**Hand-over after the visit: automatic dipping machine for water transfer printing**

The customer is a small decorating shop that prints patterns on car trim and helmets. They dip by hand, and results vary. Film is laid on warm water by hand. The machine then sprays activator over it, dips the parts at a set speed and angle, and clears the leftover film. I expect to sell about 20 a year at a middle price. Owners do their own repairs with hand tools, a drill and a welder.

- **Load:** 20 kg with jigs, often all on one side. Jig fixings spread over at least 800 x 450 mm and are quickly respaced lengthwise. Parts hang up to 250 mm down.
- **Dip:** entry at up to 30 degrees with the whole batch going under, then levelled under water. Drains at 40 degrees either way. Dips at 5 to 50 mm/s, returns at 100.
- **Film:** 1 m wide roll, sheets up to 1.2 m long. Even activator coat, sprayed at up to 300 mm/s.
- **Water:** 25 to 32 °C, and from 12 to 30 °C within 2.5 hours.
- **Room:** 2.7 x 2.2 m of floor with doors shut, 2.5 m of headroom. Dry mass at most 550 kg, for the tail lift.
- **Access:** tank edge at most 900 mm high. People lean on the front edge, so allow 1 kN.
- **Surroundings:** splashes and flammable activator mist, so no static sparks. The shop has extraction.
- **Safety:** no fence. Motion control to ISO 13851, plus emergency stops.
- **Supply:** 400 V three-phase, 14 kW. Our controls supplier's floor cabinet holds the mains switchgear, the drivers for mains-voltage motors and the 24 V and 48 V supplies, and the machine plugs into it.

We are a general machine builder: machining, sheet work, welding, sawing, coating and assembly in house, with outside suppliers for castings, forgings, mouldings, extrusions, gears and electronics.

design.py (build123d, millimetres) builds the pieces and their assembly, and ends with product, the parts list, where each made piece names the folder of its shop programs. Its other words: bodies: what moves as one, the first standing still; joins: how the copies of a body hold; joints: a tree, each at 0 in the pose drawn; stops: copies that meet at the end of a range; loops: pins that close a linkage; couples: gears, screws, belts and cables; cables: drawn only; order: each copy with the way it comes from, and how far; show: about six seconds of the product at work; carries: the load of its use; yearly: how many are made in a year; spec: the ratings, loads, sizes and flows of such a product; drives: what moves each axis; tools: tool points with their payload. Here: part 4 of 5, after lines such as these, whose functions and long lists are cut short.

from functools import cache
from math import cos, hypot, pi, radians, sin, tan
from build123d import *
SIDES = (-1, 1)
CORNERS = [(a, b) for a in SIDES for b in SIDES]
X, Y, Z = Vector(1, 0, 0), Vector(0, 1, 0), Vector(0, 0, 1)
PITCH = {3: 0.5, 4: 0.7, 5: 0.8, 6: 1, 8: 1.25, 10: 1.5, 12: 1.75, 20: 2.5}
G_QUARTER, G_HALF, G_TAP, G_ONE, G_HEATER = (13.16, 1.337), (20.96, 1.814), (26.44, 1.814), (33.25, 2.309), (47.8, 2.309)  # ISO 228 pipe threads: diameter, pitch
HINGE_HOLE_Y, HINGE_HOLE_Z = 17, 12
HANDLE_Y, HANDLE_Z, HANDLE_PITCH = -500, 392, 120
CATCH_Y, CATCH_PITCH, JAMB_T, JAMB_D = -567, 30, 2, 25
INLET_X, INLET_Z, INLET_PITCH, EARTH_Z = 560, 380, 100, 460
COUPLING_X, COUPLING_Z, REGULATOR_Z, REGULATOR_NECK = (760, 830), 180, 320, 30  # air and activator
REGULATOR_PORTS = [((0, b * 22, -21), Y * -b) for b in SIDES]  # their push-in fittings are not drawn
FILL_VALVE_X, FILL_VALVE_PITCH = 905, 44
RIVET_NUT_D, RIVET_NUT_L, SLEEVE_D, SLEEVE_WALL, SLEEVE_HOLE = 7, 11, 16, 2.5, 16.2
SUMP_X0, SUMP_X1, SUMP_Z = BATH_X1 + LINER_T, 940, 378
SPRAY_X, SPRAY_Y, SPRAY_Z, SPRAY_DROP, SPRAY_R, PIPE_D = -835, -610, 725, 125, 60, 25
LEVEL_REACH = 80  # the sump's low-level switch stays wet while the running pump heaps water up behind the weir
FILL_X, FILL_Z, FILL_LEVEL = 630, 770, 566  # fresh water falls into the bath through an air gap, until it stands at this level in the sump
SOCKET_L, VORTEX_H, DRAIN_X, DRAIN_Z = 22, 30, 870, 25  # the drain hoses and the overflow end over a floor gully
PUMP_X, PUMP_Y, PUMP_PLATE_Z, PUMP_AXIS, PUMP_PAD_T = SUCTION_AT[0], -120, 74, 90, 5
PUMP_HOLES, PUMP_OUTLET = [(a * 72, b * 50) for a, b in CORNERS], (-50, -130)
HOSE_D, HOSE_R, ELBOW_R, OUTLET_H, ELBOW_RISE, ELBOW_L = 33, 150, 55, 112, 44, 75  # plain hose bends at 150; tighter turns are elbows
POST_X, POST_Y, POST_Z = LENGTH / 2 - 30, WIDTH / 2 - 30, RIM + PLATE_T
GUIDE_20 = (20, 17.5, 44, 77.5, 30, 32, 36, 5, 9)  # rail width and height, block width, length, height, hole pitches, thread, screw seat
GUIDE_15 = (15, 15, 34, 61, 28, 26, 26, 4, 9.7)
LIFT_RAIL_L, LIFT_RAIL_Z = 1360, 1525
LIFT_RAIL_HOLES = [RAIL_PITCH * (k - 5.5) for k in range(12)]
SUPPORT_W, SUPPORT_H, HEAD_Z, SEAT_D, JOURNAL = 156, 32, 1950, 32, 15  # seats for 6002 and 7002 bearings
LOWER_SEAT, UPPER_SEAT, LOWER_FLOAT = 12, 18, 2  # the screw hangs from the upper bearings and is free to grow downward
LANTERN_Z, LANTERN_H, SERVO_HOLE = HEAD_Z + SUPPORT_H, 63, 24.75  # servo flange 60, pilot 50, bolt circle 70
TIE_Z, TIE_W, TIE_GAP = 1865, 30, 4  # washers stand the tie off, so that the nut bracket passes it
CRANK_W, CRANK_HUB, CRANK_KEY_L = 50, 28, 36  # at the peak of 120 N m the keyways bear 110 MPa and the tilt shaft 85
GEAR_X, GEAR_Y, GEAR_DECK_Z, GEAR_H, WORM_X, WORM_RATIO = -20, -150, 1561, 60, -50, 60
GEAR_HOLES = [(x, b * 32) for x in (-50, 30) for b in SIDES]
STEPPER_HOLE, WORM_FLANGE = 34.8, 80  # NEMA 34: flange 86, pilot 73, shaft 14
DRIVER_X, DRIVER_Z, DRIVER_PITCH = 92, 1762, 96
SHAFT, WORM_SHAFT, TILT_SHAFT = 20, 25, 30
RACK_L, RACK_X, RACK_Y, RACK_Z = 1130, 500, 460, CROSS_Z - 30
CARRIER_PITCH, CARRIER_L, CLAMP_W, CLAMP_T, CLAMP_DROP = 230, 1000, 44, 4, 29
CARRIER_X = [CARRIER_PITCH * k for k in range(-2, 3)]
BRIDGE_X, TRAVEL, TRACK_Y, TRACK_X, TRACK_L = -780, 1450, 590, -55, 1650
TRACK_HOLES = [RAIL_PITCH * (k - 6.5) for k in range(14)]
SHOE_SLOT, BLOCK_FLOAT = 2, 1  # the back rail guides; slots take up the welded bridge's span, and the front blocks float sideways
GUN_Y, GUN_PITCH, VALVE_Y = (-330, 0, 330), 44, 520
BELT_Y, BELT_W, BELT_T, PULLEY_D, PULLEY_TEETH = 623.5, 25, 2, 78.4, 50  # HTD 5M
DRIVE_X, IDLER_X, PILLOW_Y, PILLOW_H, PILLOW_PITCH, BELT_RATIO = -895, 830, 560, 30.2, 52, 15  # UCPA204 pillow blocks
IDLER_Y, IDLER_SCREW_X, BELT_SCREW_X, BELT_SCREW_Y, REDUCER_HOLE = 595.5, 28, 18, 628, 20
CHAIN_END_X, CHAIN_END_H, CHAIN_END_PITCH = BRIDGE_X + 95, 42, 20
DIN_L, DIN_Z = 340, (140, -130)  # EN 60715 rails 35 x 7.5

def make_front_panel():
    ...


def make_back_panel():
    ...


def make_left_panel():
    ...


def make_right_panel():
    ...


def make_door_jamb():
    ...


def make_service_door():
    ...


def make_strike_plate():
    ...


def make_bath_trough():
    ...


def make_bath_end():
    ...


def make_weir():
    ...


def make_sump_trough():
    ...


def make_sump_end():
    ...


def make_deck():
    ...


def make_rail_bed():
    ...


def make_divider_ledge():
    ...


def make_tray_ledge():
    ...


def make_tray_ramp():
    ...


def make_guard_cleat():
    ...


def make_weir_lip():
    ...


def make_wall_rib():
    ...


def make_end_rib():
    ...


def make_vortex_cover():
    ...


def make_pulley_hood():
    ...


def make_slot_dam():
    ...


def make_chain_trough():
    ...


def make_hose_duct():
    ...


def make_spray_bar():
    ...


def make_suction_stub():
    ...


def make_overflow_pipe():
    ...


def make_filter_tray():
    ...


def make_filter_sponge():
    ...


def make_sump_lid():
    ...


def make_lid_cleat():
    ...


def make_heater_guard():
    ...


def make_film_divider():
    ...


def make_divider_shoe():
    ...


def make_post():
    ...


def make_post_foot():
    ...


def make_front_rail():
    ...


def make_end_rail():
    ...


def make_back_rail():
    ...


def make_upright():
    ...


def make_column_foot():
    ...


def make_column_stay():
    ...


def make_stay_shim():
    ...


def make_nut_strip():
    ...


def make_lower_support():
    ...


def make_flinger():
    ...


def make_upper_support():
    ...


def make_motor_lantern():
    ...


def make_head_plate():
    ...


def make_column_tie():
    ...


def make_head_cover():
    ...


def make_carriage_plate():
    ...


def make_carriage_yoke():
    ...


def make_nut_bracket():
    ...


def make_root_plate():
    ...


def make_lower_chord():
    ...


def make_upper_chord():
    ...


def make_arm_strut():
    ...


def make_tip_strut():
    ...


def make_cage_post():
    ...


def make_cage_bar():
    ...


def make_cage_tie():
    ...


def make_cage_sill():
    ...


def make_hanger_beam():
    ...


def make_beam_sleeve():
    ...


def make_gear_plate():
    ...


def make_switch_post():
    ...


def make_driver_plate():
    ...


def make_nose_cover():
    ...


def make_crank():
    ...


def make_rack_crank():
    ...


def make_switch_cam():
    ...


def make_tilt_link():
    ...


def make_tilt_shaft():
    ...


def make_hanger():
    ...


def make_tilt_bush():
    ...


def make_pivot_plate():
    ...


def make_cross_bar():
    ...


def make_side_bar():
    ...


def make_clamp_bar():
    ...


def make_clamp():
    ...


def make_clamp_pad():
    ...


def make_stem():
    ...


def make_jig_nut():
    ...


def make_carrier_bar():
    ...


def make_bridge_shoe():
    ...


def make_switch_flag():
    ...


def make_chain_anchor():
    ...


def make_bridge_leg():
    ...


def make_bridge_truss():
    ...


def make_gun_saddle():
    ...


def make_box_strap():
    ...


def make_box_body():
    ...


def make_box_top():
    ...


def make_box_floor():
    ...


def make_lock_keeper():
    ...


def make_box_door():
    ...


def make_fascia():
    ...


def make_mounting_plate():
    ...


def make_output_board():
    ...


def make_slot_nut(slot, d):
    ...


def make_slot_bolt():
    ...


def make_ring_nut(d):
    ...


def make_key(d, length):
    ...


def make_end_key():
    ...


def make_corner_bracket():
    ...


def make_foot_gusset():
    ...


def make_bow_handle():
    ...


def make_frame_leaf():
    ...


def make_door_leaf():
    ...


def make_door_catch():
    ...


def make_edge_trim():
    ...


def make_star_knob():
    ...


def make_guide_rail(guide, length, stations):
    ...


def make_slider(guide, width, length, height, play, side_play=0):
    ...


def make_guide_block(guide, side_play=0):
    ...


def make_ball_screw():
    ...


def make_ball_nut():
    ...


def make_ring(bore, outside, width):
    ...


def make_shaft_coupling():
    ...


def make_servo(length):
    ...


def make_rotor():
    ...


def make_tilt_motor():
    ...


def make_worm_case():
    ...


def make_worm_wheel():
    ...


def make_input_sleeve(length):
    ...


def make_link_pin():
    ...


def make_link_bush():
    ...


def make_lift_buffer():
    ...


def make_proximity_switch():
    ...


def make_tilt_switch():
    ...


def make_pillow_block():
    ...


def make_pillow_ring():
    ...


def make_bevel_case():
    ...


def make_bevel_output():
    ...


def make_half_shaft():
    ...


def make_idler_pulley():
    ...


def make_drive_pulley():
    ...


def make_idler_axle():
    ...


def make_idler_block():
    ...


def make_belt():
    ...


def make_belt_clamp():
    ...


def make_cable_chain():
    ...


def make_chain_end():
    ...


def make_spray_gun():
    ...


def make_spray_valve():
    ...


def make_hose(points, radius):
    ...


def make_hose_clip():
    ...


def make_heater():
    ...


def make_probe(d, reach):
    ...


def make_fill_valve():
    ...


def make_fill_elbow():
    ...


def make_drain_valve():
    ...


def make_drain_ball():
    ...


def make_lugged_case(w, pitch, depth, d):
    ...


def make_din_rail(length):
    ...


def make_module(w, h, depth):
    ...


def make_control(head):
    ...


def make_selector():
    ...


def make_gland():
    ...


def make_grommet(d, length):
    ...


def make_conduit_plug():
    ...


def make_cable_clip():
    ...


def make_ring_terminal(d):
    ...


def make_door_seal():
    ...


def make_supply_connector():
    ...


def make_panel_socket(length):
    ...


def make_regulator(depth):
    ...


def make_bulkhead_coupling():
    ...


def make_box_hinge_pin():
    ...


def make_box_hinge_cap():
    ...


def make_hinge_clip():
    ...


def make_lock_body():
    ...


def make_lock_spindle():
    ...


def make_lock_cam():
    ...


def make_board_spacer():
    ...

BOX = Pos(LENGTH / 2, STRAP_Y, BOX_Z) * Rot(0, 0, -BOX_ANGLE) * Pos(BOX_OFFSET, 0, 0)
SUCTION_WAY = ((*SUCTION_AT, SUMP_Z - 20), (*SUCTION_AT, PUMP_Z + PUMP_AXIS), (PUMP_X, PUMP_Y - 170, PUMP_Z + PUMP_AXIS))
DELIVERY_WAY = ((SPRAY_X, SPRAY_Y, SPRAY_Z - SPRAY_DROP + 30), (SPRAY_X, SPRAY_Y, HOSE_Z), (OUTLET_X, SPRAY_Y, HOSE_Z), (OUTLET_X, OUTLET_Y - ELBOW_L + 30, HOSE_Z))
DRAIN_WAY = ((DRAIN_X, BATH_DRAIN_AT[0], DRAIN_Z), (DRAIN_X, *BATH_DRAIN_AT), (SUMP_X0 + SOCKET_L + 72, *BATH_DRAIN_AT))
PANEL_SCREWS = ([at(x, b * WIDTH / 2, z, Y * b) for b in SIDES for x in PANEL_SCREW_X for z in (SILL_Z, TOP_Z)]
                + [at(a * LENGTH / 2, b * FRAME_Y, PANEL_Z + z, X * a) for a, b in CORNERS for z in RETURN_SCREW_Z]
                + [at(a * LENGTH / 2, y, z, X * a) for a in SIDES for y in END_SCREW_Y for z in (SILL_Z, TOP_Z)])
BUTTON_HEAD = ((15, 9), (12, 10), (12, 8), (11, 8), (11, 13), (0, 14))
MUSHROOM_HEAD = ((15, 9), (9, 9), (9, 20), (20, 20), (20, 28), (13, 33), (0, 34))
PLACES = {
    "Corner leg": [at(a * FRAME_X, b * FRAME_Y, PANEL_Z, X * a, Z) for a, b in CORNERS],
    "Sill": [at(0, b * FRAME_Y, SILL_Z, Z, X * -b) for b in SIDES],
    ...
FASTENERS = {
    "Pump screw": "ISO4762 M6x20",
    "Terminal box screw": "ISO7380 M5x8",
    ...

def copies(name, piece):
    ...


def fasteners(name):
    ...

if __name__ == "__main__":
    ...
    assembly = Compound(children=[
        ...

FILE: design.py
        *copies("Earth lug", make_ring_terminal(6)),  # Earth lug
        *fasteners("Stud nut"),  # Stud nut
        *copies("Earth tag", make_ring_terminal(5)),  # Earth tag
        *fasteners("Earth screw"),  # Earth screw
        *copies("Bath trough", make_bath_trough()),  # Bath trough
        *copies("Bath end", make_bath_end()),  # Bath end
        *copies("Weir", make_weir()),  # Weir
        *copies("Sump trough", make_sump_trough()),  # Sump trough
        *copies("Sump end", make_sump_end()),  # Sump end
        *copies("Deck", make_deck()),  # Deck
        *copies("Rail bed", make_rail_bed()),  # Rail bed
        *copies("Divider ledge", make_divider_ledge()),  # Divider ledge
        *copies("Tray ledge", make_tray_ledge()),  # Tray ledge
        *copies("Tray ramp", make_tray_ramp()),  # Tray ramp
        *copies("Guard cleat", make_guard_cleat()),  # Guard cleat
        *copies("Weir lip", make_weir_lip()),  # Weir lip
        *copies("Wall rib", make_wall_rib()),  # Wall rib
        *copies("End rib", make_end_rib()),  # End rib
        *copies("Vortex cover", make_vortex_cover()),  # Vortex cover
        *copies("Pulley hood", make_pulley_hood()),  # Pulley hood
        *copies("Slot dam", make_slot_dam()),  # Slot dam
        *copies("Hose duct", make_hose_duct()),  # Hose duct
        *copies("Spray bar", make_spray_bar()),  # Spray bar
        *copies("Suction stub", make_suction_stub()),  # Suction stub
        *copies("Overflow pipe", make_overflow_pipe()),  # Overflow pipe
        *copies("Heater socket", make_ring(G_HEATER[0], 56, SOCKET_L)),  # Heater socket
        *copies("Drain socket", make_ring(G_ONE[0], 40, SOCKET_L)),  # Drain socket
        *copies("Probe socket", make_ring(G_HALF[0], 34, SOCKET_L)),  # Probe socket
        *copies("Heater", make_heater()),  # Heater
        *copies("Temperature probe", make_probe(6, 110)),  # Temperature probe
        *copies("Level switch", make_probe(16, LEVEL_REACH)),  # Level switch
        *copies("Overfill switch", make_probe(16, 38)),  # Overfill switch
        *copies("Fill switch", make_probe(16, FILL_LEVEL - SUMP_Z + SOCKET_L)),  # Fill switch
        *copies("Fill elbow", make_fill_elbow()),  # Fill elbow
        *copies("Fill valve", make_fill_valve()),  # Fill valve
        *fasteners("Fill valve screw"),  # Fill valve screw
        *copies("Drain valve", make_drain_valve()),  # Drain valve
        *copies("Drain ball", make_drain_ball()),  # Drain ball
        *copies("Suction hose", make_hose(SUCTION_WAY, ELBOW_R)),  # Suction hose
        *copies("Delivery hose", make_hose(DELIVERY_WAY, HOSE_R)),  # Delivery hose
        *copies("Bath drain hose", make_hose(DRAIN_WAY, ELBOW_R)),  # Bath drain hose
        *copies("Sump drain hose", make_ring(PIPE_D, HOSE_D, SUMP_Z - SOCKET_L - 72 - DRAIN_Z)),  # Sump drain hose
        *copies("Hose clip", make_hose_clip()),  # Hose clip
        *copies("Filter tray", make_filter_tray()),  # Filter tray
        *copies("Filter sponge", make_filter_sponge()),  # Filter sponge
        *copies("Sump lid", make_sump_lid()),  # Sump lid
        *copies("Lid cleat", make_lid_cleat()),  # Lid cleat
        *copies("Bow handle", make_bow_handle()),  # Bow handle
        *fasteners("Handle screw"),  # Handle screw
        *copies("Heater guard", make_heater_guard()),  # Heater guard
        *copies("Film divider", make_film_divider()),  # Film divider
        *copies("Divider shoe", make_divider_shoe()),  # Divider shoe
        *copies("Front panel", make_front_panel()),  # Front panel
        *copies("Back panel", make_back_panel()),  # Back panel
        *copies("Left panel", make_left_panel()),  # Left panel
        *copies("Right panel", make_right_panel()),  # Right panel
        *copies("Door jamb", make_door_jamb()),  # Door jamb
        *fasteners("Panel screw"),  # Panel screw
        *copies("Service door", make_service_door()),  # Service door
        *copies("Strike plate", make_strike_plate()),  # Strike plate
        *copies("Edge trim", make_edge_trim()),  # Edge trim
        *copies("Frame leaf", make_frame_leaf()),  # Frame leaf
        *copies("Door leaf", make_door_leaf()),  # Door leaf
        *fasteners("Hinge screw"),  # Hinge screw
        *fasteners("Jamb screw"),  # Jamb screw
        *copies("Door catch", make_door_catch()),  # Door catch
        *fasteners("Catch screw"),  # Catch screw
        *copies("Supply connector", make_supply_connector()),  # Supply connector
        *fasteners("Connector screw"),  # Connector screw
        *copies("Motor socket", make_panel_socket(30)),  # Motor socket
        *copies("Signal socket", make_panel_socket(22)),  # Signal socket
        *copies("Bulkhead coupling", make_bulkhead_coupling()),  # Bulkhead coupling
        *copies("Bulkhead nut", make_ring_nut(22)),  # Bulkhead nut
        *copies("Air regulator", make_regulator(70)),  # Air regulator
        *copies("Activator regulator", make_regulator(45)),  # Activator regulator
        *copies("Regulator nut", make_ring_nut(REGULATOR_NECK)),  # Regulator nut
        *copies("Gland", make_gland()),  # Gland
        *copies("Conduit plug", make_conduit_plug()),  # Conduit plug
        *copies("Grommet", make_grommet(25, 56)),  # Grommet
        *copies("Switch grommet", make_grommet(10, 8)),  # Switch grommet
        *copies("Duct grommet", make_grommet(20, 8)),  # Duct grommet
        *copies("Cable clip", make_cable_clip()),  # Cable clip
        *copies("Clip nut", make_slot_nut(10, 6)),  # Clip nut
        *fasteners("Clip screw"),  # Clip screw
        *copies("Gland nut", make_ring_nut(40)),  # Gland nut
        *copies("Post", make_post()),  # Post
        *copies("Post foot", make_post_foot()),  # Post foot
        *fasteners("Post screw"),  # Post screw
        *copies("Foot gusset", make_foot_gusset()),  # Foot gusset
        *copies("Gusset nut", make_slot_nut(10, 8)),  # Gusset nut
        *fasteners("Gusset screw"),  # Gusset screw
        *fasteners("Gusset bolt"),  # Gusset bolt
        *fasteners("Frame bolt"),  # Frame bolt
        *fasteners("Frame nut"),  # Frame nut
        *copies("Front rail", make_front_rail()),  # Front rail
        *copies("End rail", make_end_rail()),  # End rail
        *copies("Back rail", make_back_rail()),  # Back rail
        *copies("Corner bracket", make_corner_bracket()),  # Corner bracket
        *copies("Bracket nut", make_slot_nut(10, 8)),  # Bracket nut
        *fasteners("Bracket screw"),  # Bracket screw
        *copies("Column foot", make_column_foot()),  # Column foot
        *copies("Upright", make_upright()),  # Upright
        *copies("Column stay", make_column_stay()),  # Column stay
        *copies("Stay shim", make_stay_shim()),  # Stay shim
        *fasteners("Stay bolt"),  # Stay bolt
        *fasteners("Stay nut"),  # Stay nut
        *copies("Stay slot nut", make_slot_nut(10, 8)),  # Stay slot nut
        *fasteners("Stay screw"),  # Stay screw
        *copies("Nut strip", make_nut_strip()),  # Nut strip
        *copies("Lift rail", make_guide_rail(GUIDE_20, LIFT_RAIL_L, tuple(LIFT_RAIL_HOLES))),  # Lift rail
        *copies("Lift block", make_guide_block(GUIDE_20)),  # Lift block
        *fasteners("Lift rail screw"),  # Lift rail screw
        *copies("Lower support", make_lower_support()),  # Lower support
        *fasteners("Support screw"),  # Support screw
        *copies("Upper support", make_upper_support()),  # Upper support
        *copies("Lift buffer", make_lift_buffer()),  # Lift buffer
        *copies("Ball screw", make_ball_screw()),  # Ball screw
        *copies("Ball nut", make_ball_nut()),  # Ball nut
        *copies("Lower inner ring", make_ring(JOURNAL, 20.4, 9)),  # Lower inner ring
        *copies("Lower outer ring", make_ring(21, SEAT_D, 9)),  # Lower outer ring
        *copies("Flinger", make_flinger()),  # Flinger
        *copies("Wave washer", make_ring(26, SEAT_D - 0.4, LOWER_FLOAT)),  # Wave washer
        *copies("Upper inner ring", make_ring(JOURNAL, 22, 9)),  # Upper inner ring
        *copies("Upper outer ring", make_ring(22.06, SEAT_D, 9)),  # Upper outer ring
        *copies("Bearing lock nut", make_ring(JOURNAL, 21.5, 8)),  # Bearing lock nut
        *copies("Shaft coupling", make_shaft_coupling()),  # Shaft coupling
        *copies("Motor lantern", make_motor_lantern()),  # Motor lantern
        *copies("Lift motor", make_servo(150)),  # Lift motor
        *copies("Lift rotor", make_rotor()),  # Lift rotor
        *fasteners("Lift motor screw"),  # Lift motor screw
        *copies("Head plate", make_head_plate()),  # Head plate
        *copies("Column tie", make_column_tie()),  # Column tie
        *copies("Tie washer", make_ring(8.4, 21, TIE_GAP)),  # Tie washer
        *copies("Head nut", make_slot_nut(10, 8)),  # Head nut
        *fasteners("Head screw"),  # Head screw
        *copies("Head cover", make_head_cover()),  # Head cover
        *fasteners("Cover screw"),  # Cover screw
        *copies("Proximity switch", make_proximity_switch()),  # Proximity switch
        *copies("Tilt switch", make_tilt_switch()),  # Tilt switch
        *copies("Tilt switch nut", make_ring_nut(12)),  # Tilt switch nut
        *fasteners("Switch screw"),  # Switch screw
        *copies("Switch nut", make_slot_nut(10, 5)),  # Switch nut
        *fasteners("Deck nut"),  # Deck nut
        *copies("Carriage plate", make_carriage_plate()),  # Carriage plate
        *copies("Carriage yoke", make_carriage_yoke()),  # Carriage yoke
        *fasteners("Carriage screw"),  # Carriage screw
        *copies("Nut bracket", make_nut_bracket()),  # Nut bracket
        *fasteners("Nut bracket screw"),  # Nut bracket screw
        *fasteners("Flange screw"),  # Flange screw
        *copies("Root plate", make_root_plate()),  # Root plate
        *fasteners("Root screw"),  # Root screw
        *copies("Lower chord", make_lower_chord()),  # Lower chord
        *copies("Upper chord", make_upper_chord()),  # Upper chord
        *copies("Arm strut", make_arm_strut()),  # Arm strut
        *copies("Tip strut", make_tip_strut()),  # Tip strut
        *copies("Cage post", make_cage_post()),  # Cage post
        *copies("Cage bar", make_cage_bar()),  # Cage bar
        *copies("Cage tie", make_cage_tie()),  # Cage tie
        *copies("Cage sill", make_cage_sill()),  # Cage sill
        *copies("Hanger beam", make_hanger_beam()),  # Hanger beam
        *copies("Beam sleeve", make_beam_sleeve()),  # Beam sleeve
        *copies("Gear plate", make_gear_plate()),  # Gear plate
        *copies("Switch post", make_switch_post()),  # Switch post
        *copies("Driver plate", make_driver_plate()),  # Driver plate
        *copies("Nose cover", make_nose_cover()),  # Nose cover
        *fasteners("Nose screw"),  # Nose screw
        *copies("Worm case", make_worm_case()),  # Worm case
        *copies("Worm wheel", make_worm_wheel()),  # Worm wheel
        *copies("Worm", make_input_sleeve(109.95)),  # Worm
        *copies("Tilt motor", make_tilt_motor()),  # Tilt motor
        *copies("Tilt rotor", make_rotor()),  # Tilt rotor
        *fasteners("Tilt motor screw"),  # Tilt motor screw
        *fasteners("Worm case screw"),  # Worm case screw
        *copies("Tilt driver", make_lugged_case(62, DRIVER_PITCH, 36, 5)),  # Tilt driver
        *fasteners("Driver screw"),  # Driver screw
        *copies("Crank", make_crank()),  # Crank
        *copies("Rack crank", make_rack_crank()),  # Rack crank
        *copies("Switch cam", make_switch_cam()),  # Switch cam
        *fasteners("Crank set screw"),  # Crank set screw
        *copies("Tilt link", make_tilt_link()),  # Tilt link
        *copies("Link bush", make_link_bush()),  # Link bush
        *copies("Link pin", make_link_pin()),  # Link pin
        *copies("Tilt shaft", make_tilt_shaft()),  # Tilt shaft

        *copies("Key", make_key(SHAFT, 20)),  # Key
        *copies("Crank key", make_key(TILT_SHAFT, CRANK_KEY_L)),  # Crank key
        *copies("End key", make_end_key()),  # End key
        *copies("Hanger", make_hanger()),  # Hanger
        *copies("Tilt bush", make_tilt_bush()),  # Tilt bush
        *fasteners("Hanger bolt"),  # Hanger bolt
        *fasteners("Hanger nut"),  # Hanger nut
        *copies("Pivot plate", make_pivot_plate()),  # Pivot plate
        *copies("Pivot nut", make_slot_nut(8, 6)),  # Pivot nut
        *fasteners("Pivot screw"),  # Pivot screw
        *fasteners("Pivot set screw"),  # Pivot set screw
        *copies("Cross bar", make_cross_bar()),  # Cross bar
        *copies("Side bar", make_side_bar()),  # Side bar
        *copies("Clamp bar", make_clamp_bar()),  # Clamp bar
        *copies("Cross bar nut", make_slot_nut(8, 6)),  # Cross bar nut
        *copies("Cross bar washer", make_ring(6.4, 17, 3)),  # Cross bar washer
        *fasteners("Cross bar screw"),  # Cross bar screw
        *fasteners("Corner screw"),  # Corner screw
        *copies("Corner washer", make_ring(8.4, 21, 4)),  # Corner washer
        *copies("Clamp", make_clamp()),  # Clamp
        *copies("Clamp pad", make_clamp_pad()),  # Clamp pad
        *copies("Slot bolt", make_slot_bolt()),  # Slot bolt
        *copies("Star knob", make_star_knob()),  # Star knob
        *copies("Stem", make_stem()),  # Stem
        *copies("Carrier bar", make_carrier_bar()),  # Carrier bar
        *fasteners("Stem screw"),  # Stem screw
        *copies("Stem washer", make_ring(6.4, 17, 3)),  # Stem washer
        *copies("Pad washer", make_ring(6.4, 12, 1.6)),  # Pad washer
        *fasteners("Stem nut"),  # Stem nut
        *copies("Jig washer", make_ring(6.4, 17, 3)),  # Jig washer
        *copies("Jig nut", make_jig_nut()),  # Jig nut
        *fasteners("Jig screw"),  # Jig screw
        *copies("Bridge rail", make_guide_rail(GUIDE_15, TRACK_L, tuple(TRACK_HOLES))),  # Bridge rail
        *copies("Bridge block", make_guide_block(GUIDE_15)),  # Bridge block
        *copies("Floating block", make_guide_block(GUIDE_15, BLOCK_FLOAT)),  # Floating block
        *fasteners("Bridge rail screw"),  # Bridge rail screw
        *copies("Rail stop", make_slider(GUIDE_15, 28, 14, 22, 0)),  # Rail stop
        *copies("Bridge shoe", make_bridge_shoe()),  # Bridge shoe
        *fasteners("Shoe screw"),  # Shoe screw
        *copies("Bridge leg", make_bridge_leg()),  # Bridge leg
        *copies("Bridge truss", make_bridge_truss()),  # Bridge truss
        *copies("Switch flag", make_switch_flag()),  # Switch flag
        *copies("Chain anchor", make_chain_anchor()),  # Chain anchor
        *copies("Chain end", make_chain_end()),  # Chain end
        *fasteners("Chain end screw"),  # Chain end screw
        *copies("Gun saddle", make_gun_saddle()),  # Gun saddle
        *fasteners("Saddle screw"),  # Saddle screw
        *fasteners("Saddle nut"),  # Saddle nut
        *copies("Spray gun", make_spray_gun()),  # Spray gun
        *copies("Spray valve", make_spray_valve()),  # Spray valve
        *fasteners("Gun screw"),  # Gun screw
        *copies("Half shaft", make_half_shaft()),  # Half shaft
        *copies("Pillow block", make_pillow_block()),  # Pillow block
        *copies("Pillow ring", make_pillow_ring()),  # Pillow ring
        *fasteners("Ring set screw"),  # Ring set screw
        *fasteners("Pillow screw"),  # Pillow screw
        *copies("Pillow washer", make_ring(10.5, 20, 2)),  # Pillow washer
        *copies("Bevel case", make_bevel_case()),  # Bevel case
        *copies("Bevel output", make_bevel_output()),  # Bevel output
        *copies("Bevel input", make_input_sleeve(76.9)),  # Bevel input
        *fasteners("Bevel case screw"),  # Bevel case screw
        *copies("Traverse motor", make_servo(95)),  # Traverse motor
        *copies("Traverse rotor", make_rotor()),  # Traverse rotor
        *fasteners("Traverse motor screw"),  # Traverse motor screw
        *copies("Drive pulley", make_drive_pulley()),  # Drive pulley
        *fasteners("Pulley set screw"),  # Pulley set screw
        *copies("Idler pulley", make_idler_pulley()),  # Idler pulley
        *copies("Idler axle", make_idler_axle()),  # Idler axle
        *copies("Idler block", make_idler_block()),  # Idler block
        *fasteners("Idler screw"),  # Idler screw
        *copies("Belt", make_belt()),  # Belt
        *copies("Belt clamp", make_belt_clamp()),  # Belt clamp
        *fasteners("Belt clamp screw"),  # Belt clamp screw
        *copies("Chain trough", make_chain_trough()),  # Chain trough
        *copies("Cable chain", make_cable_chain()),  # Cable chain
        *fasteners("Chain screw"),  # Chain screw
        *copies("Box strap", make_box_strap()),  # Box strap
        *copies("Strap nut", make_slot_nut(10, 8)),  # Strap nut
        *fasteners("Strap screw"),  # Strap screw
        *copies("Box body", make_box_body()),  # Box body
        *copies("Box top", make_box_top()),  # Box top
        *copies("Box floor", make_box_floor()),  # Box floor
        *copies("Lock keeper", make_lock_keeper()),  # Lock keeper
        *copies("Box door", make_box_door()),  # Box door
        *copies("Fascia", make_fascia()),  # Fascia
        *copies("Door seal", make_door_seal()),  # Door seal
        *copies("Box hinge pin", make_box_hinge_pin()),  # Box hinge pin
        *copies("Box hinge cap", make_box_hinge_cap()),  # Box hinge cap
        *copies("Hinge clip", make_hinge_clip()),  # Hinge clip
        *fasteners("Box bolt"),  # Box bolt
        *fasteners("Box nut"),  # Box nut
        *copies("Lock body", make_lock_body()),  # Lock body
        *copies("Lock spindle", make_lock_spindle()),  # Lock spindle
        *copies("Lock cam", make_lock_cam()),  # Lock cam
        *fasteners("Cam screw"),  # Cam screw
        *copies("Green button", make_control(BUTTON_HEAD)),  # Green button
        *copies("Red button", make_control(BUTTON_HEAD)),  # Red button
        *copies("White button", make_control(BUTTON_HEAD)),  # White button
        *copies("Stop button", make_control(MUSHROOM_HEAD)),  # Stop button
        *copies("Selector", make_selector()),  # Selector
        *copies("Control nut", make_ring_nut(22)),  # Control nut
        *copies("Mounting plate", make_mounting_plate()),  # Mounting plate
        *copies("DIN rail", make_din_rail(DIN_L)),  # DIN rail
        *fasteners("Mounting screw"),  # Mounting screw
        *copies("PLC", make_module(150, 90, 82)),  # PLC
        *copies("Safety relay", make_module(23, 96, 118)),  # Safety relay
        *copies("Two-hand relay", make_module(23, 96, 118)),  # Two-hand relay
        *copies("Control breaker", make_module(18, 86, 76)),  # Control breaker
        *copies("Terminal strip", make_module(210, 56, 48)),  # Terminal strip
        *copies("Earth terminal", make_module(30, 70, 50)),  # Earth terminal
        *copies("Output board", make_output_board()),  # Output board
        *copies("Board spacer", make_board_spacer()),  # Board spacer
        *fasteners("Board screw"),  # Board screw
    ])


# Materials and finishes
BASE, CASING = ("mild steel S235", "grey paint"), ("steel DC01", "#909ca3 paint")
BOX_SHEET, BOX_PLATE = ("steel DC01", "#d2d5c8 paint"), ("mild steel S235", "#d2d5c8 paint")
STAINLESS = ARM = ("stainless steel 304", "stainless steel")
PROFILE, BARE_PROFILE = ("aluminium 6063-T6", "anodised aluminium"), ("aluminium 6063-T6", "aluminium")  # the rack stays bare, so that its joints conduct
ALUMINIUM, BLACK_ALUMINIUM = ("aluminium 6061-T6", "anodised aluminium"), ("aluminium 6061-T6", "black anodised aluminium")
WHITE_SHEET, GREY_SHEET = ("aluminium 5052-H32", "white paint"), ("aluminium 5052-H32", "#aab2ac paint")
FASCIA_SHEET = ("aluminium 5052-H32", "#c6ccc5 paint")
WHITE_ACETAL, BLACK_ACETAL = ("acetal (POM)", "white plastic"), ("acetal (POM)", "black plastic")
ZINCED, BARE_ALUMINIUM = ("mild steel S235", "zinc steel"), ("aluminium 6061-T6", "aluminium")
RUBBER, FOAM, BOARD = ("rubber EPDM", "black rubber"), ("foam", "blue foam"), ("FR4", "green plastic")


def made(folder, stock):
    return {"folder": folder, "material": stock[0], "finish": stock[1]}


def bought(name, finish, grams, material, threads=()):
    return {"bought": name, "finish": finish, "grams": grams, "material": material, **({"threads": list(threads)} if threads else {})}


def thread(size, male, start, end):
    d, pitch = size if isinstance(size, tuple) else (size, PITCH[size])
    return {"male": male, "d": d, "pitch": pitch, "from": list(start), "to": list(end)}


def inner(size, points, way, depth):
    return [thread(size, False, p, Vector(p) + way * depth) for p in points]


def outer(size, z0, z1):
    return [thread(size, True, (0, 0, z1), (0, 0, z0))]


def socket(name, size):
    return bought(f"weld-on half coupling {name}", "stainless steel", round(60 + size[0]), "stainless steel 304", inner(size, [(0, 0, 0)], Z, SOCKET_L))


def slot_nut(slot, d):
    return bought(f"T-slot nut M{d} for slot {slot}, A2", "stainless steel", 15 if slot == 10 else 10, "stainless steel 304", inner(d, [(0, 0, -0.6)], -Z, slot - 1.6))


def thick_washer(bore, grams):
    return bought(f"thick washer DIN 7349 {bore}, A2", "stainless steel", grams, "stainless steel 304")


def grommet(size, grams):
    return bought(f"sleeve grommet {size}", "black rubber", grams, "rubber EPDM")


def block_threads(guide):
    return inner(guide[7], [(a * guide[6] / 2, b * guide[5] / 2, guide[4]) for a, b in CORNERS], -Z, 8)


THREAD_Z = LANTERN_Z - 1 - (POST_Z + SUPPORT_H - LOWER_SEAT)
CONTROL_THREAD = outer((22, 1.5), -14, 0)
GUN_THREADS = inner(5, [(a * GUN_PITCH / 2, 0, 0) for a in SIDES], Z, 12)
REGULATOR_THREADS = [t for port, way in REGULATOR_PORTS for t in inner(G_QUARTER, [port], way, 10)] + outer((REGULATOR_NECK, 1.5), 0, 12)

PIECES = {
    "Corner leg": made("corner_leg", BASE),
    "Sill": made("sill", BASE),
    "Front beam": made("front_beam", BASE),
    "Back beam": made("back_beam", BASE),
    "End sill": made("end_sill", BASE),
    "End beam": made("end_beam", BASE),
    "Floor rib": made("floor_rib", BASE),
    "Stile": made("stile", BASE),
    "Back stile": made("back_stile", BASE),
    "Crush sleeve": made("crush_sleeve", BASE),
    "Rivet nut": bought("flush-head rivet nut M5, A2", "stainless steel", 2, "stainless steel 304", inner(5, [(0, 0, 0)], Z, RIVET_NUT_L)),
    "Pump plate": made("pump_plate", BASE),
    "Weld nut": bought("weld nut M20, plain steel", "grey paint", 55, "mild steel S235", inner(20, [(0, 0, 0)], Z, 16)),
    "Levelling foot": bought("levelling foot M20 x 55, pad 50, 15 kN", "black rubber", 260, "steel", outer(20, 21, 70)),
    "Isolating strip": made("isolating_strip", RUBBER),
    "Pump pad": made("pump_pad", RUBBER),
    "Pump": bought("centrifugal pump, stainless head, 400 V 750 W, 130 L/min", "stainless steel", 9000, "stainless steel 304",
        [thread(G_ONE, True, (*PUMP_OUTLET, PUMP_AXIS + OUTLET_H - 18), (*PUMP_OUTLET, PUMP_AXIS + OUTLET_H))]),
    "Pump elbow": bought("elbow G1 with hose tail 25", "stainless steel", 220, "stainless steel 316", inner(G_ONE, [(0, 0, -14)], Z, 14)),
    "Terminal box": bought("terminal box IP65 with terminals and glands, 400 V 16 A", "light grey plastic", 900, "PC"),
    "Signal box": bought("terminal box IP65 with terminals and multi-cable entries, 48 V", "light grey plastic", 550, "PC"),
    "Earth stud": bought("weld stud M6 x 10, plain steel", "steel", 3, "mild steel S235", outer(6, 1, 10)),
    "Contact washer": bought("serrated contact washer 6.4, A2", "stainless steel", 0.6, "stainless steel 304"),
    "Weld stud": bought("weld stud M6 x 10, A2", "stainless steel", 3, "stainless steel 304", outer(6, 1, 10)),
    "Loom stud": bought("weld stud M6 x 10, plain steel", "steel", 3, "mild steel S235", outer(6, 1, 10)),
    "Earth lug": bought("ring terminal M6, 6 mm2", "copper", 3, "copper"),
    "Earth tag": bought("ring terminal M5, 6 mm2", "copper", 3, "copper"),
    "Bath trough": made("bath_trough", STAINLESS),
    "Bath end": made("bath_end", STAINLESS),
    "Weir": made("weir", STAINLESS),
    "Sump trough": made("sump_trough", STAINLESS),
    "Sump end": made("sump_end", STAINLESS),
    "Deck": made("deck", STAINLESS),
    "Rail bed": made("rail_bed", STAINLESS),
    "Divider ledge": made("divider_ledge", STAINLESS),
    "Tray ledge": made("tray_ledge", STAINLESS),
    "Tray ramp": made("tray_ramp", STAINLESS),
    "Guard cleat": made("guard_cleat", STAINLESS),
    "Weir lip": made("weir_lip", STAINLESS),
    "Wall rib": made("wall_rib", STAINLESS),
    "End rib": made("end_rib", STAINLESS),
    "Vortex cover": made("vortex_cover", STAINLESS),
    "Pulley hood": made("pulley_hood", STAINLESS),
    "Slot dam": made("slot_dam", STAINLESS),
    "Hose duct": made("hose_duct", STAINLESS),
    "Spray bar": made("spray_bar", STAINLESS),
    "Suction stub": made("suction_stub", STAINLESS),
    "Overflow pipe": made("overflow_pipe", STAINLESS),
    "Heater socket": socket("G1 1/2", G_HEATER),
    "Drain socket": socket("G1", G_ONE),
    "Probe socket": socket("G1/2", G_HALF),
    "Heater": bought("screw-plug immersion heater G1 1/2, 400 V 6000 W, with thermostat and thermal cut-out", "stainless steel", 1900, "stainless steel 316",
        outer(G_HEATER, -18, 0)),
    "Temperature probe": bought("Pt100 temperature sensor G1/2", "stainless steel", 130, "stainless steel 316", outer(G_HALF, -14, 0)),
    "Level switch": bought(f"optical level switch G1/2 x {LEVEL_REACH}, 24 V", "black plastic", 150, "stainless steel 316", outer(G_HALF, -14, 0)),
    "Overfill switch": bought("optical level switch G1/2 x 38, 24 V", "black plastic", 90, "stainless steel 316", outer(G_HALF, -14, 0)),
    "Fill switch": bought("optical level switch G1/2 x 210, 24 V", "black plastic", 220, "stainless steel 316", outer(G_HALF, -14, 0)),
    "Fill elbow": bought("push-in swivel elbow G1/2 for 12 mm tube", "black plastic", 25, "acetal (POM)", outer(G_HALF, -14, 0)),
    "Fill valve": bought("solenoid water inlet valve G3/4, normally shut, with strainer, check valve and 15 L/min limiter, 24 V 6 W", "white plastic", 160, "PA6-GF30",
        inner(5, [(0, b * FILL_VALVE_PITCH / 2, 0) for b in SIDES], -Z, 8)),
    "Drain valve": bought("ball valve G1 with lever and hose tail", "stainless steel", 380, "stainless steel 316", outer(G_ONE, -14, 0)),
    "Drain ball": bought("ball valve G1 with lever and hose tail", "stainless steel", 150, "stainless steel 316"),
    "Suction hose": bought("moulded EPDM hose elbow 25 x 33, 90 degrees, fabric-reinforced, legs cut to 190 and 140", "black rubber", 150, "rubber EPDM"),
    "Delivery hose": bought("EPDM water hose 25 x 33, 2.1 m", "black rubber", 1020, "rubber EPDM"),
    "Bath drain hose": bought("EPDM hose elbow 25 x 33", "black rubber", 75, "rubber EPDM"),
    "Sump drain hose": bought("EPDM water hose 25 x 33, 0.26 m", "black rubber", 125, "rubber EPDM"),
    "Hose clip": bought("worm-drive hose clip 25-40", "stainless steel", 20, "stainless steel 304"),
    "Filter tray": made("filter_tray", STAINLESS),
    "Filter sponge": made("filter_sponge", FOAM),
    "Sump lid": made("sump_lid", STAINLESS),
    "Lid cleat": made("lid_cleat", STAINLESS),
    "Bow handle": bought("bow handle 120, M6 inserts", "black plastic", 55, "PA6", inner(6, [(a * HANDLE_PITCH / 2, 0, 0) for a in SIDES], Z, 12)),
    "Heater guard": made("heater_guard", STAINLESS),
    "Film divider": made("film_divider", STAINLESS),
    "Divider shoe": made("divider_shoe", STAINLESS),
    "Front panel": made("front_panel", CASING),
    "Back panel": made("back_panel", CASING),
    "Left panel": made("left_panel", CASING),
    "Right panel": made("right_panel", CASING),
    "Door jamb": made("door_jamb", CASING),
    "Service door": made("service_door", CASING),
    "Strike plate": made("strike_plate", CASING),
    "Edge trim": bought("self-adhesive edge trim for 1.2 sheet, 0.3 m", "black rubber", 8, "rubber EPDM"),
    "Frame leaf": bought("polyamide hinge 52 x 48, M5 inserts", "black plastic", 22, "PA6", inner(5, [(-8, HINGE_HOLE_Y, b * HINGE_HOLE_Z) for b in SIDES], X, 8)),
    "Door leaf": bought("polyamide hinge 52 x 48, M5 inserts", "black plastic", 16, "PA6", inner(5, [(-8, -HINGE_HOLE_Y, b * HINGE_HOLE_Z) for b in SIDES], X, 8)),
    "Door catch": bought("magnetic door catch 40 N", "black plastic", 45, "PA6", inner(5, [(0, b * CATCH_PITCH / 2, 0) for b in SIDES], -Z, 9)),
    "Supply connector": bought("keyed heavy-duty panel connector, 400 V 16 A, 10 poles and PE", "grey paint", 320, "aluminium A380",
        inner(5, [(a * INLET_PITCH / 2, 0, 0) for a in SIDES], Z, 9)),
    "Motor socket": bought("keyed panel connector M23 with codable insert, 5 poles and PE, 20 A", "chrome", 70, "zinc", CONTROL_THREAD),
    "Signal socket": bought("keyed and screened panel connector M23 with codable insert, 19 poles", "chrome", 55, "zinc", CONTROL_THREAD),
    "Bulkhead coupling": bought("bulkhead quick coupling M22", "stainless steel", 90, "stainless steel 316", outer((22, 1.5), -14, 0)),
    "Bulkhead nut": bought("lock nut M22 x 1.5, stainless", "stainless steel", 12, "stainless steel 304", inner((22, 1.5), [(0, 0, 0)], Z, 5)),
    "Air regulator": bought("panel air regulator G1/4 with strainer and gauge, 0.5 to 7 bar, 1500 L/min", "black plastic", 260, "aluminium A380", REGULATOR_THREADS),
    "Activator regulator": bought("panel fluid regulator G1/4 with strainer, gauge and PTFE diaphragm, 0.2 to 2 bar", "stainless steel", 480, "stainless steel 316",
        REGULATOR_THREADS),
    "Regulator nut": bought("panel nut M30 x 1.5", "stainless steel", 16, "stainless steel 304", inner((REGULATOR_NECK, 1.5), [(0, 0, 0)], Z, 5)),
    "Gland": bought("conduit gland M40", "black plastic", 45, "PA6", outer((40, 1.5), -12, 0)),
    "Conduit plug": bought("keyed right-angle signal connector M40, plug and socket, 37 poles, 24 V 5 A", "black plastic", 330, "zinc", outer((40, 1.5), -12, 0)),
    "Grommet": grommet("25 x 56", 8),
    "Switch grommet": grommet("10 x 8", 1),
    "Duct grommet": grommet("20 x 8", 2),
    "Cable clip": bought("rubber-lined P-clip 16", "stainless steel", 8, "stainless steel 304"),
    "Clip nut": slot_nut(10, 6),
    "Gland nut": bought("gland lock nut M40 x 1.5", "black plastic", 5, "PA6", inner((40, 1.5), [(0, 0, 0)], Z, 5)),
    "Post": made("post", PROFILE),
    "Post foot": made("post_foot", ALUMINIUM),
    "Foot gusset": bought("die-cast floor bracket 40 x 56 for slot 10", "aluminium", 65, "aluminium A380"),
    "Gusset nut": slot_nut(10, 8),
    "Front rail": made("front_rail", PROFILE),
    "End rail": made("end_rail", PROFILE),
    "Back rail": made("back_rail", PROFILE),
    "Corner bracket": bought("die-cast corner bracket 43 x 43 for slot 10", "black paint", 60, "aluminium A380"),
    "Bracket nut": slot_nut(10, 8),
    "Column foot": made("column_foot", ALUMINIUM),
    "Upright": made("upright", PROFILE),
    "Column stay": made("column_stay", BASE),
    "Stay shim": made("stay_shim", CASING),
    "Stay slot nut": slot_nut(10, 8),
    "Nut strip": made("nut_strip", ZINCED),
    "Lift rail": bought("linear guide ISO 12090 size 20 x 1360, narrow blocks tapped M5 x 8, plated", "steel", 3000, "steel"),
    "Lift block": bought("linear guide ISO 12090 size 20 x 1360, narrow blocks tapped M5 x 8, plated", "steel", 300, "steel", block_threads(GUIDE_20)),
    "Lower support": made("lower_support", BLACK_ALUMINIUM),
    "Upper support": made("upper_support", BLACK_ALUMINIUM),
    "Lift buffer": bought("rubber buffer 30 x 30, M6 stud", "black rubber", 30, "rubber NR", outer(6, -10, 0)),
    "Ball screw": bought("ball screw 2005 x 1185, machined ends, greased flanged nut with wipers", "steel", 2770, "steel", outer((15, 1), THREAD_Z, THREAD_Z + 12)),
    "Ball nut": bought("ball screw 2005 x 1185, machined ends, greased flanged nut with wipers", "steel", 350, "steel"),
    "Lower inner ring": bought("sealed ball bearing 6002-2RS, 15 x 32 x 9", "steel", 10, "steel"),
    "Lower outer ring": bought("sealed ball bearing 6002-2RS, 15 x 32 x 9", "steel", 20, "steel"),
    "Flinger": made("flinger", BLACK_ACETAL),
    "Wave washer": bought("bearing wave washer for a 32 seat, free height 3", "steel", 1, "spring steel"),
    "Upper inner ring": bought("sealed angular-contact ball bearing 7002-2RS, 15 x 32 x 9", "steel", 12, "steel"),
    "Upper outer ring": bought("sealed angular-contact ball bearing 7002-2RS, 15 x 32 x 9", "steel", 19, "steel"),
    "Bearing lock nut": bought("bearing lock nut M15 x 1", "blackened steel", 12, "steel", inner((15, 1), [(0, 0, 0)], Z, 8)),
    "Shaft coupling": bought("clamp coupling 30 x 38, bores 12 and 14", "aluminium", 60, "aluminium 7075-T6"),
    "Motor lantern": made("motor_lantern", BLACK_ALUMINIUM),
    "Lift motor": bought("servo motor 230 V 400 W, 1.27 N m, with encoder and 24 V brake", "black paint", 1500, "aluminium A380"),
    "Lift rotor": bought("servo motor 230 V 400 W, 1.27 N m, with encoder and 24 V brake", "steel", 320, "steel"),
    "Head plate": made("head_plate", ALUMINIUM),
    "Column tie": made("column_tie", BLACK_ALUMINIUM),
    "Tie washer": thick_washer(8.4, 9),
    "Head nut": slot_nut(10, 8),
    "Head cover": made("head_cover", GREY_SHEET),
    "Proximity switch": bought("inductive proximity switch 40 x 20 x 8, top face, all metals at 5 mm, 24 V PNP", "black plastic", 25, "PBT-GF30"),
    "Tilt switch": bought("inductive proximity switch M12 x 45, all metals at 4 mm, 24 V PNP", "stainless steel", 25, "stainless steel 304", outer((12, 1), -35, 0)),
    "Tilt switch nut": bought("thin nut M12 x 1", "stainless steel", 6, "stainless steel 304", inner((12, 1), [(0, 0, 0)], Z, 5)),
    "Switch nut": slot_nut(10, 5),
    "Carriage plate": made("carriage_plate", BLACK_ALUMINIUM),
    "Carriage yoke": made("carriage_yoke", ALUMINIUM),
    "Nut bracket": made("nut_bracket", BLACK_ALUMINIUM),
    "Root plate": made("root_plate", ARM),
    "Lower chord": made("lower_chord", ARM),
    "Upper chord": made("upper_chord", ARM),
    "Arm strut": made("arm_strut", ARM),
    "Tip strut": made("tip_strut", ARM),
    "Cage post": made("cage_post", ARM),
    "Cage bar": made("cage_bar", ARM),
    "Cage tie": made("cage_tie", ARM),
    "Cage sill": made("cage_sill", ARM),
    "Hanger beam": made("hanger_beam", ARM),
    "Beam sleeve": made("beam_sleeve", ARM),
    "Gear plate": made("gear_plate", ARM),
    "Switch post": made("switch_post", ARM),
    "Driver plate": made("driver_plate", ARM),
    "Nose cover": made("nose_cover", WHITE_SHEET),
    "Worm case": bought("worm reducer size 050, 60:1, with keyed output shaft and lip seals", "#59657f paint", 2200, "aluminium A380",
        inner(6, [(WORM_X + a * STEPPER_HOLE, b * STEPPER_HOLE, WORM_FLANGE) for a, b in CORNERS], -Z, 12) + inner(8, [(x, y, -GEAR_H) for x, y in GEAR_HOLES], Z, 16)),
    "Worm wheel": bought("worm reducer size 050, 60:1, with keyed output shaft and lip seals", "steel", 1400, "steel"),
    "Worm": bought("worm reducer size 050, 60:1, with keyed output shaft and lip seals", "steel", 380, "steel"),
    "Tilt motor": bought("closed-loop stepper motor NEMA 34, 48 V 6 A, 8.5 N m, with encoder and 24 V brake", "#3d6b30 paint", 4300, "aluminium A380"),
    "Tilt rotor": bought("closed-loop stepper motor NEMA 34, 48 V 6 A, 8.5 N m, with encoder and 24 V brake", "steel", 320, "steel"),
    "Tilt driver": bought("closed-loop stepper driver IP65, 48 V 6 A", "#4a3a26 paint", 320, "aluminium A380"),
    "Crank": made("crank", STAINLESS),
    "Rack crank": made("rack_crank", STAINLESS),
    "Switch cam": made("switch_cam", STAINLESS),
    "Tilt link": made("tilt_link", STAINLESS),
    "Link bush": bought("flanged polymer plain bearing 12 x 14 x 12", "dark grey plastic", 1, "acetal (POM)"),
    "Link pin": bought("shoulder screw ISO 7379 12 x 12, M10, A2, with locking patch", "stainless steel", 36, "stainless steel 304", outer(10, -16, 0)),
    "Tilt shaft": made("tilt_shaft", STAINLESS),
    "Key": bought("parallel key DIN 6885 A 6 x 6 x 20, A4", "stainless steel", 5, "stainless steel 316"),
    "Crank key": bought("parallel key DIN 6885 A 8 x 7 x 36, A4", "stainless steel", 15, "stainless steel 316"),
    "End key": bought("parallel key DIN 6885 B 8 x 7 x 12, A4", "stainless steel", 5, "stainless steel 316"),
    "Hanger": made("hanger", STAINLESS),
    "Tilt bush": made("tilt_bush", WHITE_ACETAL),
    "Pivot plate": made("pivot_plate", STAINLESS),
    "Pivot nut": slot_nut(8, 6),
    "Cross bar": made("cross_bar", BARE_PROFILE),
    "Side bar": made("side_bar", BARE_PROFILE),
    "Clamp bar": made("clamp_bar", BARE_PROFILE),
    "Cross bar nut": slot_nut(8, 6),
    "Cross bar washer": thick_washer(6.4, 4.5),
    "Corner washer": thick_washer(8.4, 9),
    "Clamp": made("clamp", STAINLESS),
    "Clamp pad": made("clamp_pad", WHITE_ACETAL),
    "Slot bolt": bought("T-slot bolt M6 with square neck for slot 8, A2", "stainless steel", 12, "stainless steel 304", outer(6, 3, 17)),
    "Star knob": bought("star knob 40 with stainless insert M6", "black plastic", 22, "PA6", inner(6, [(0, 0, 0)], Z, 16)),
    "Stem": made("stem", BARE_ALUMINIUM),
    "Carrier bar": made("carrier_bar", BARE_PROFILE),
    "Stem washer": thick_washer(6.4, 4.5),
    "Pad washer": {"bought": "ISO7089 M6", "material": "stainless steel 304", "finish": "stainless steel"},
    "Jig washer": thick_washer(6.4, 4.5),
    "Jig nut": made("jig_nut", BLACK_ACETAL),
    "Bridge rail": bought("polymer-lined linear guide size 15 x 1650, dry-running, fixed and floating blocks tapped M4 x 8", "anodised aluminium", 990, "aluminium 6063-T6"),
    "Bridge block": bought("polymer-lined linear guide size 15 x 1650, dry-running, fixed and floating blocks tapped M4 x 8", "anodised aluminium", 110, "aluminium 6063-T6",
        block_threads(GUIDE_15)),
    "Floating block": bought("polymer-lined linear guide size 15 x 1650, dry-running, fixed and floating blocks tapped M4 x 8", "anodised aluminium", 110, "aluminium 6063-T6",
        block_threads(GUIDE_15)),
    "Rail stop": bought("clamp-on end stop clip for size 15 rail", "black plastic", 15, "PA6"),
    "Bridge shoe": made("bridge_shoe", STAINLESS),
    "Bridge leg": made("bridge_leg", STAINLESS),
    "Bridge truss": made("bridge_truss", STAINLESS),
    "Switch flag": made("switch_flag", STAINLESS),
    "Chain anchor": made("chain_anchor", STAINLESS),
    "Chain end": bought("end bracket for cable chain 25 x 35, M5 inserts", "black plastic", 20, "PA6", inner(5, [(a * CHAIN_END_PITCH / 2, 0, 0) for a in SIDES], Z, 6)),
    "Gun saddle": made("gun_saddle", STAINLESS),
    "Spray gun": bought("automatic air spray gun, 0.8 nozzle", "dark grey paint", 330, "aluminium 6061-T6", GUN_THREADS),
    "Spray valve": bought("manifold with two solenoid air valves 24 V 5 W, atomising regulator and a gallery for the activator", "black paint", 480, "aluminium 6061-T6", GUN_THREADS),
    "Half shaft": made("half_shaft", STAINLESS),
    "Pillow block": bought("pillow block ball bearing UCPA204", "grey paint", 430, "cast iron", inner(10, [(a * PILLOW_PITCH / 2, PILLOW_H, 0) for a in SIDES], -Y, 13)),
    "Pillow ring": bought("pillow block ball bearing UCPA204", "steel", 110, "steel", inner(6, [(0, -10, 24)], -Y, 5)),
    "Pillow washer": {"bought": "ISO7089 M10", "material": "stainless steel 304", "finish": "stainless steel"},
    "Bevel case": bought("right-angle planetary gearbox 60, 15:1, hollow shaft 20", "aluminium", 1100, "aluminium A380",
        inner(5, [(a * SERVO_HOLE, -100, b * SERVO_HOLE) for a, b in CORNERS], Y, 12)
        + inner(5, [(a * REDUCER_HOLE, PILLOW_H, b * REDUCER_HOLE) for a, b in CORNERS], -Y, 12)),
    "Bevel output": bought("right-angle planetary gearbox 60, 15:1, hollow shaft 20", "steel", 380, "steel"),
    "Bevel input": bought("right-angle planetary gearbox 60, 15:1, hollow shaft 20", "steel", 220, "steel"),
    "Traverse motor": bought("servo motor 230 V 200 W, 0.64 N m, with encoder", "black paint", 750, "aluminium A380"),
    "Traverse rotor": bought("servo motor 230 V 200 W, 0.64 N m, with encoder", "steel", 250, "steel"),
    "Drive pulley": bought("toothed pulley HTD 5M, 50 teeth, bore 20 with keyway", "aluminium", 380, "aluminium 6061-T6", inner(6, [(0, -10, -21)], -Y, 10)),
    "Idler pulley": bought("idler pulley HTD 5M, 50 teeth, with ball bearings on an M12 axle", "aluminium", 360, "aluminium 6061-T6"),
    "Idler axle": bought("idler pulley HTD 5M, 50 teeth, with ball bearings on an M12 axle", "steel", 70, "steel", outer(12, -35, -15.5)),
    "Idler block": made("idler_block", ALUMINIUM),
    "Belt": bought("toothed belt HTD 5M x 25, polyurethane with steel cords, open length 3.7 m", "black rubber", 360, "TPU"),
    "Belt clamp": bought("belt end clamp for HTD 5M x 25", "aluminium", 110, "aluminium 6061-T6",
        inner(5, [(a * BELT_SCREW_X, BELT_SCREW_Y - BELT_Y, 0) for a in SIDES], -Z, 12)),
    "Chain trough": made("chain_trough", STAINLESS),
    "Cable chain": bought("cable chain 25 x 35, radius 150: the run that stays on the deck", "black plastic", 420, "PA6"),
    "Box strap": made("box_strap", BOX_PLATE),
    "Strap nut": slot_nut(10, 8),
    "Box body": made("box_body", BOX_SHEET),
    "Box top": made("box_top", BOX_SHEET),
    "Box floor": made("box_floor", BOX_SHEET),
    "Lock keeper": made("lock_keeper", BOX_PLATE),
    "Box door": made("box_door", BOX_SHEET),
    "Fascia": made("fascia", FASCIA_SHEET),
    "Door seal": bought("self-adhesive EPDM foam edge seal", "black rubber", 15, "foam"),
    "Box hinge pin": bought("weld-on hinge 10 x 60", "dark grey paint", 26, "mild steel S235"),
    "Box hinge cap": bought("weld-on hinge 10 x 60", "dark grey paint", 18, "mild steel S235"),
    "Hinge clip": {"bought": "DIN6799 4"},
    "Lock body": bought("quarter-turn cabinet lock M22", "chrome", 45, "zinc", outer((22, 1.5), -27, 0)),
    "Lock spindle": bought("quarter-turn cabinet lock M22", "chrome", 25, "zinc", inner(5, [(0, 0, -31)], Z, 9)),
    "Lock cam": bought("cam 30 for quarter-turn locks", "zinc steel", 15, "steel"),
    "Green button": bought("lit push button 22 mm, green, 24 V", "#1f9a5c plastic", 35, "PC", CONTROL_THREAD),
    "Red button": bought("push button 22 mm, red, 24 V", "#7a1c24 plastic", 35, "PC", CONTROL_THREAD),
    "White button": bought("lit push button 22 mm, white, 24 V", "#c9bcbc plastic", 35, "PC", CONTROL_THREAD),
    "Stop button": bought("emergency stop button 22 mm, two NC contacts, 24 V", "#a3202a plastic", 55, "PC", CONTROL_THREAD),
    "Selector": bought("selector switch 22 mm, 24 V", "black plastic", 40, "PC", CONTROL_THREAD),
    "Control nut": bought("ring nut M22 x 1.5", "black plastic", 2, "PA6", inner((22, 1.5), [(0, 0, 0)], Z, 5)),
    "Mounting plate": made("mounting_plate", BARE_ALUMINIUM),
    "DIN rail": bought("DIN rail 35 x 7.5, 340 long", "zinc steel", 110, "steel"),
    "PLC": bought("PLC 24 V with display and keys, 32 inputs, 24 outputs, CANopen", "dark grey plastic", 520, "PC V0"),
    "Safety relay": bought("two-channel safety relay 24 V", "yellow plastic", 190, "PA6 V0"),
    "Two-hand relay": bought("two-hand control relay 24 V, ISO 13851 type IIIC", "yellow plastic", 190, "PA6 V0"),
    "Control breaker": bought("circuit breaker C4, 24 V 4 A", "white plastic", 120, "PA6 V0"),
    "Terminal strip": bought("row of 40 DIN terminals 2.5 mm2, 24 V", "light grey plastic", 300, "PA6 V0"),
    "Earth terminal": bought("earth terminal block, 6 mm2", "green plastic", 90, "PA6 V0"),
    "Output board": made("output_board", BOARD),
    "Board spacer": bought("hexagon spacer M3 x 10, male-female", "brass", 2, "brass C360", outer(3, -5, 0) + inner(3, [(0, 0, 10)], -Z, 7)),
    **{name: {"bought": size, "material": "stainless steel 304", "finish": "stainless steel"} for name, size in FASTENERS.items()},
}


def every(*names):
    """The copies meant by piece names ("Post") and copy names ("Post-2")."""
    return [copy for name in names for copy in ([f"{name}-{k + 1}" for k in range(len(PLACES[name]))] if name in PLACES else [name])]


def some(name, *numbers):
    return [f"{name}-{k}" for k in numbers]


def place_of(copy):
    name, _, number = copy.rpartition("-")
    return PLACES[name][int(number) - 1]


def xyz(vector):
    return [round(v, 4) for v in Vector(vector)]


def in_box(x, y, z):
    return xyz((BOX * Pos(x, y, z)).position)


def join(name, other, how, count=1):
    """Joins each copy of name to the nearest copies of other."""
    return [[a, b, how] for a in every(name) for b in sorted(every(other), key=lambda c: (place_of(c).position - place_of(a).position).length)[:count]]


def start(name):
    return [{"put": every(name)}]


def put(way, travel, *names):
    return [{"put": every(*names), "from": xyz(way), "travel": travel}]


def lead(moves, *names):
    return [{"put": every(*names), "path": [xyz(m) for m in moves]}]


def fit(travel, *names, axis="z_dir"):
    """Each copy comes in along an axis of its own; a negative travel comes from the other side."""
    ways = {}
    for copy in every(*names):
        ways.setdefault(tuple(xyz(getattr(Plane(place_of(copy)), axis) * (travel / abs(travel)))), []).append(copy)
    return [step for way, group in ways.items() for step in put(way, abs(travel), *group)]


def slide(travel, *names):
    return fit(travel, *names, axis="x_dir")


def group(name, *steps):
    return [{"group": name, "steps": sum(steps, [])}]


def threaded(*names):
    return [{"put": [copy], "in_place": "threaded"} for copy in every(*names)]


def earthed(lug, nut=None):
    return fit(30, f"Earth lug-{lug}") + fit(30, f"Stud nut-{nut or lug}")


def hinge(name, on, moves, where, axis, **more):
    return {"name": name, "type": "hinge", "on": on, "moves": moves, "at": xyz(where), "axis": xyz(axis), **more}


def guide(name, on, moves, where, axis, **more):
    return {**hinge(name, on, moves, where, axis, **more), "type": "slide"}


def cable(d, *runs, finish="black rubber"):
    """A cable through runs (body, point, point, ...)."""
    return {"d": d, "finish": finish, "through": [[body, xyz(p)] for body, *points in runs for p in points]}


def wire(d, *points, door=()):
    """A lead inside the control box."""
    return cable(d, ("frame", *[in_box(*p) for p in points]), ("box door", *[in_box(*p) for p in door]), finish="blue plastic")


BOX_FRONT, BOX_RIGHT = Plane(BOX).y_dir * -1, Plane(BOX).x_dir
FRAME_SIDES = ((-Y, (1, 3)), (Y, (2, 4, 9, 10)), (-X, (5, 6)), (X, (7, 8)))
CARRIERS = range(1, len(CARRIER_X) + 1)
CLAMP_GAP, CLAMP_END = CARRIER_PITCH - CLAMP_W, RACK_X - 10.5 - CARRIER_X[-1] - CLAMP_W / 2
DIN_MODULES = ("Control breaker", "PLC", "Safety relay", "Two-hand relay", "Terminal strip", "Earth terminal")
RIVET_NUT_TUBES = (["Sill-1", "Front beam-1"] * 2 + ["Sill-2", "Back beam-1"] * 2 + sorted(every("Corner leg") * 2)
                   + ["End sill-1", "End beam-1"] * 3 + ["End sill-2", "End beam-2"] * 3 + sorted(every("Tip strut") * 2))
SLEEVE_TUBES = ["Front beam-1", "Back beam-1"] * 2 + sorted(every("End beam") * 2) + ["Back beam-1"] * 2 + sorted(every("Back stile") * 2)
CLIPPED_HOSES = ["Suction hose-1"] * 2 + ["Delivery hose-1"] * 2 + ["Bath drain hose-1", "Sump drain hose-1"]
SPIGOTS = ["Suction stub-1", "Pump-1", "Pump elbow-1", "Spray bar-1", *every("Drain valve")]
CONTROLS = ("Green button", "Red button", "White button", "Stop button", "Selector")

BODIES = {
    "frame": [],
    "carriage": every("Lift block", "Carriage plate", "Carriage yoke", "Carriage screw", "Nut bracket", "Nut bracket screw", "Ball nut", "Flange screw",
                      "Root plate", "Root screw", "Lower chord", "Upper chord", "Arm strut", "Tip strut", "Cage post", "Cage bar", "Cage tie", "Cage sill",
                      "Hanger beam", "Gear plate", "Driver plate", "Nose cover", "Nose screw", "Worm case", "Tilt motor", "Tilt motor screw",
                      "Worm case screw", "Tilt driver", "Driver screw", "Hanger", "Tilt bush", "Hanger bolt", "Hanger nut", "Beam sleeve",
                      "Switch post", "Tilt switch", "Tilt switch nut",
                      *every("Rivet nut")[len(PANEL_SCREWS):], *some("Weld stud", 2, 3), *some("Cable clip", 4, 5), *some("Stud nut", 7, 8)),
    "screw": every("Ball screw", "Flinger", "Lower inner ring", "Upper inner ring", "Bearing lock nut", "Shaft coupling", "Lift rotor"),
    "rack": every("Tilt shaft", "Crank key", "End key", "Rack crank", "Weld stud-6", "Earth lug-12", "Stud nut-18", "Crank set screw-2", "Link pin-2", "Pivot plate", "Pivot nut", "Pivot screw", "Pivot set screw", "Cross bar",
                  "Side bar", "Clamp bar", "Cross bar nut", "Cross bar washer", "Cross bar screw", "Corner screw", "Corner washer"),
    "crank": every("Worm wheel", "Switch cam", "Crank", "Crank set screw-1", "Link pin-1"),
    "link": every("Tilt link", "Link bush"),
    "worm": every("Worm", "Tilt rotor"),
    **{f"carrier {k}": [f"Carrier bar-{k}"] + [copy for name in ("Clamp", "Slot bolt", "Star knob", "Stem", "Stem screw", "Stem washer", "Stem nut",
                                                                 "Clamp pad", "Pad washer", "Jig nut", "Jig screw", "Jig washer")
                                               for copy in some(name, 2 * k - 1, 2 * k)] for k in CARRIERS},
    "bridge": every("Bridge block", "Floating block", "Bridge shoe", "Shoe screw", "Bridge leg", "Bridge truss", "Spray gun", "Spray valve", "Gun screw", "Belt clamp", "Belt clamp screw",
                    "Gun saddle", "Saddle screw", "Saddle nut", "Switch flag", "Chain anchor", "Chain end", "Chain end screw", "Weld stud-4", "Earth lug-10", "Stud nut-16"),
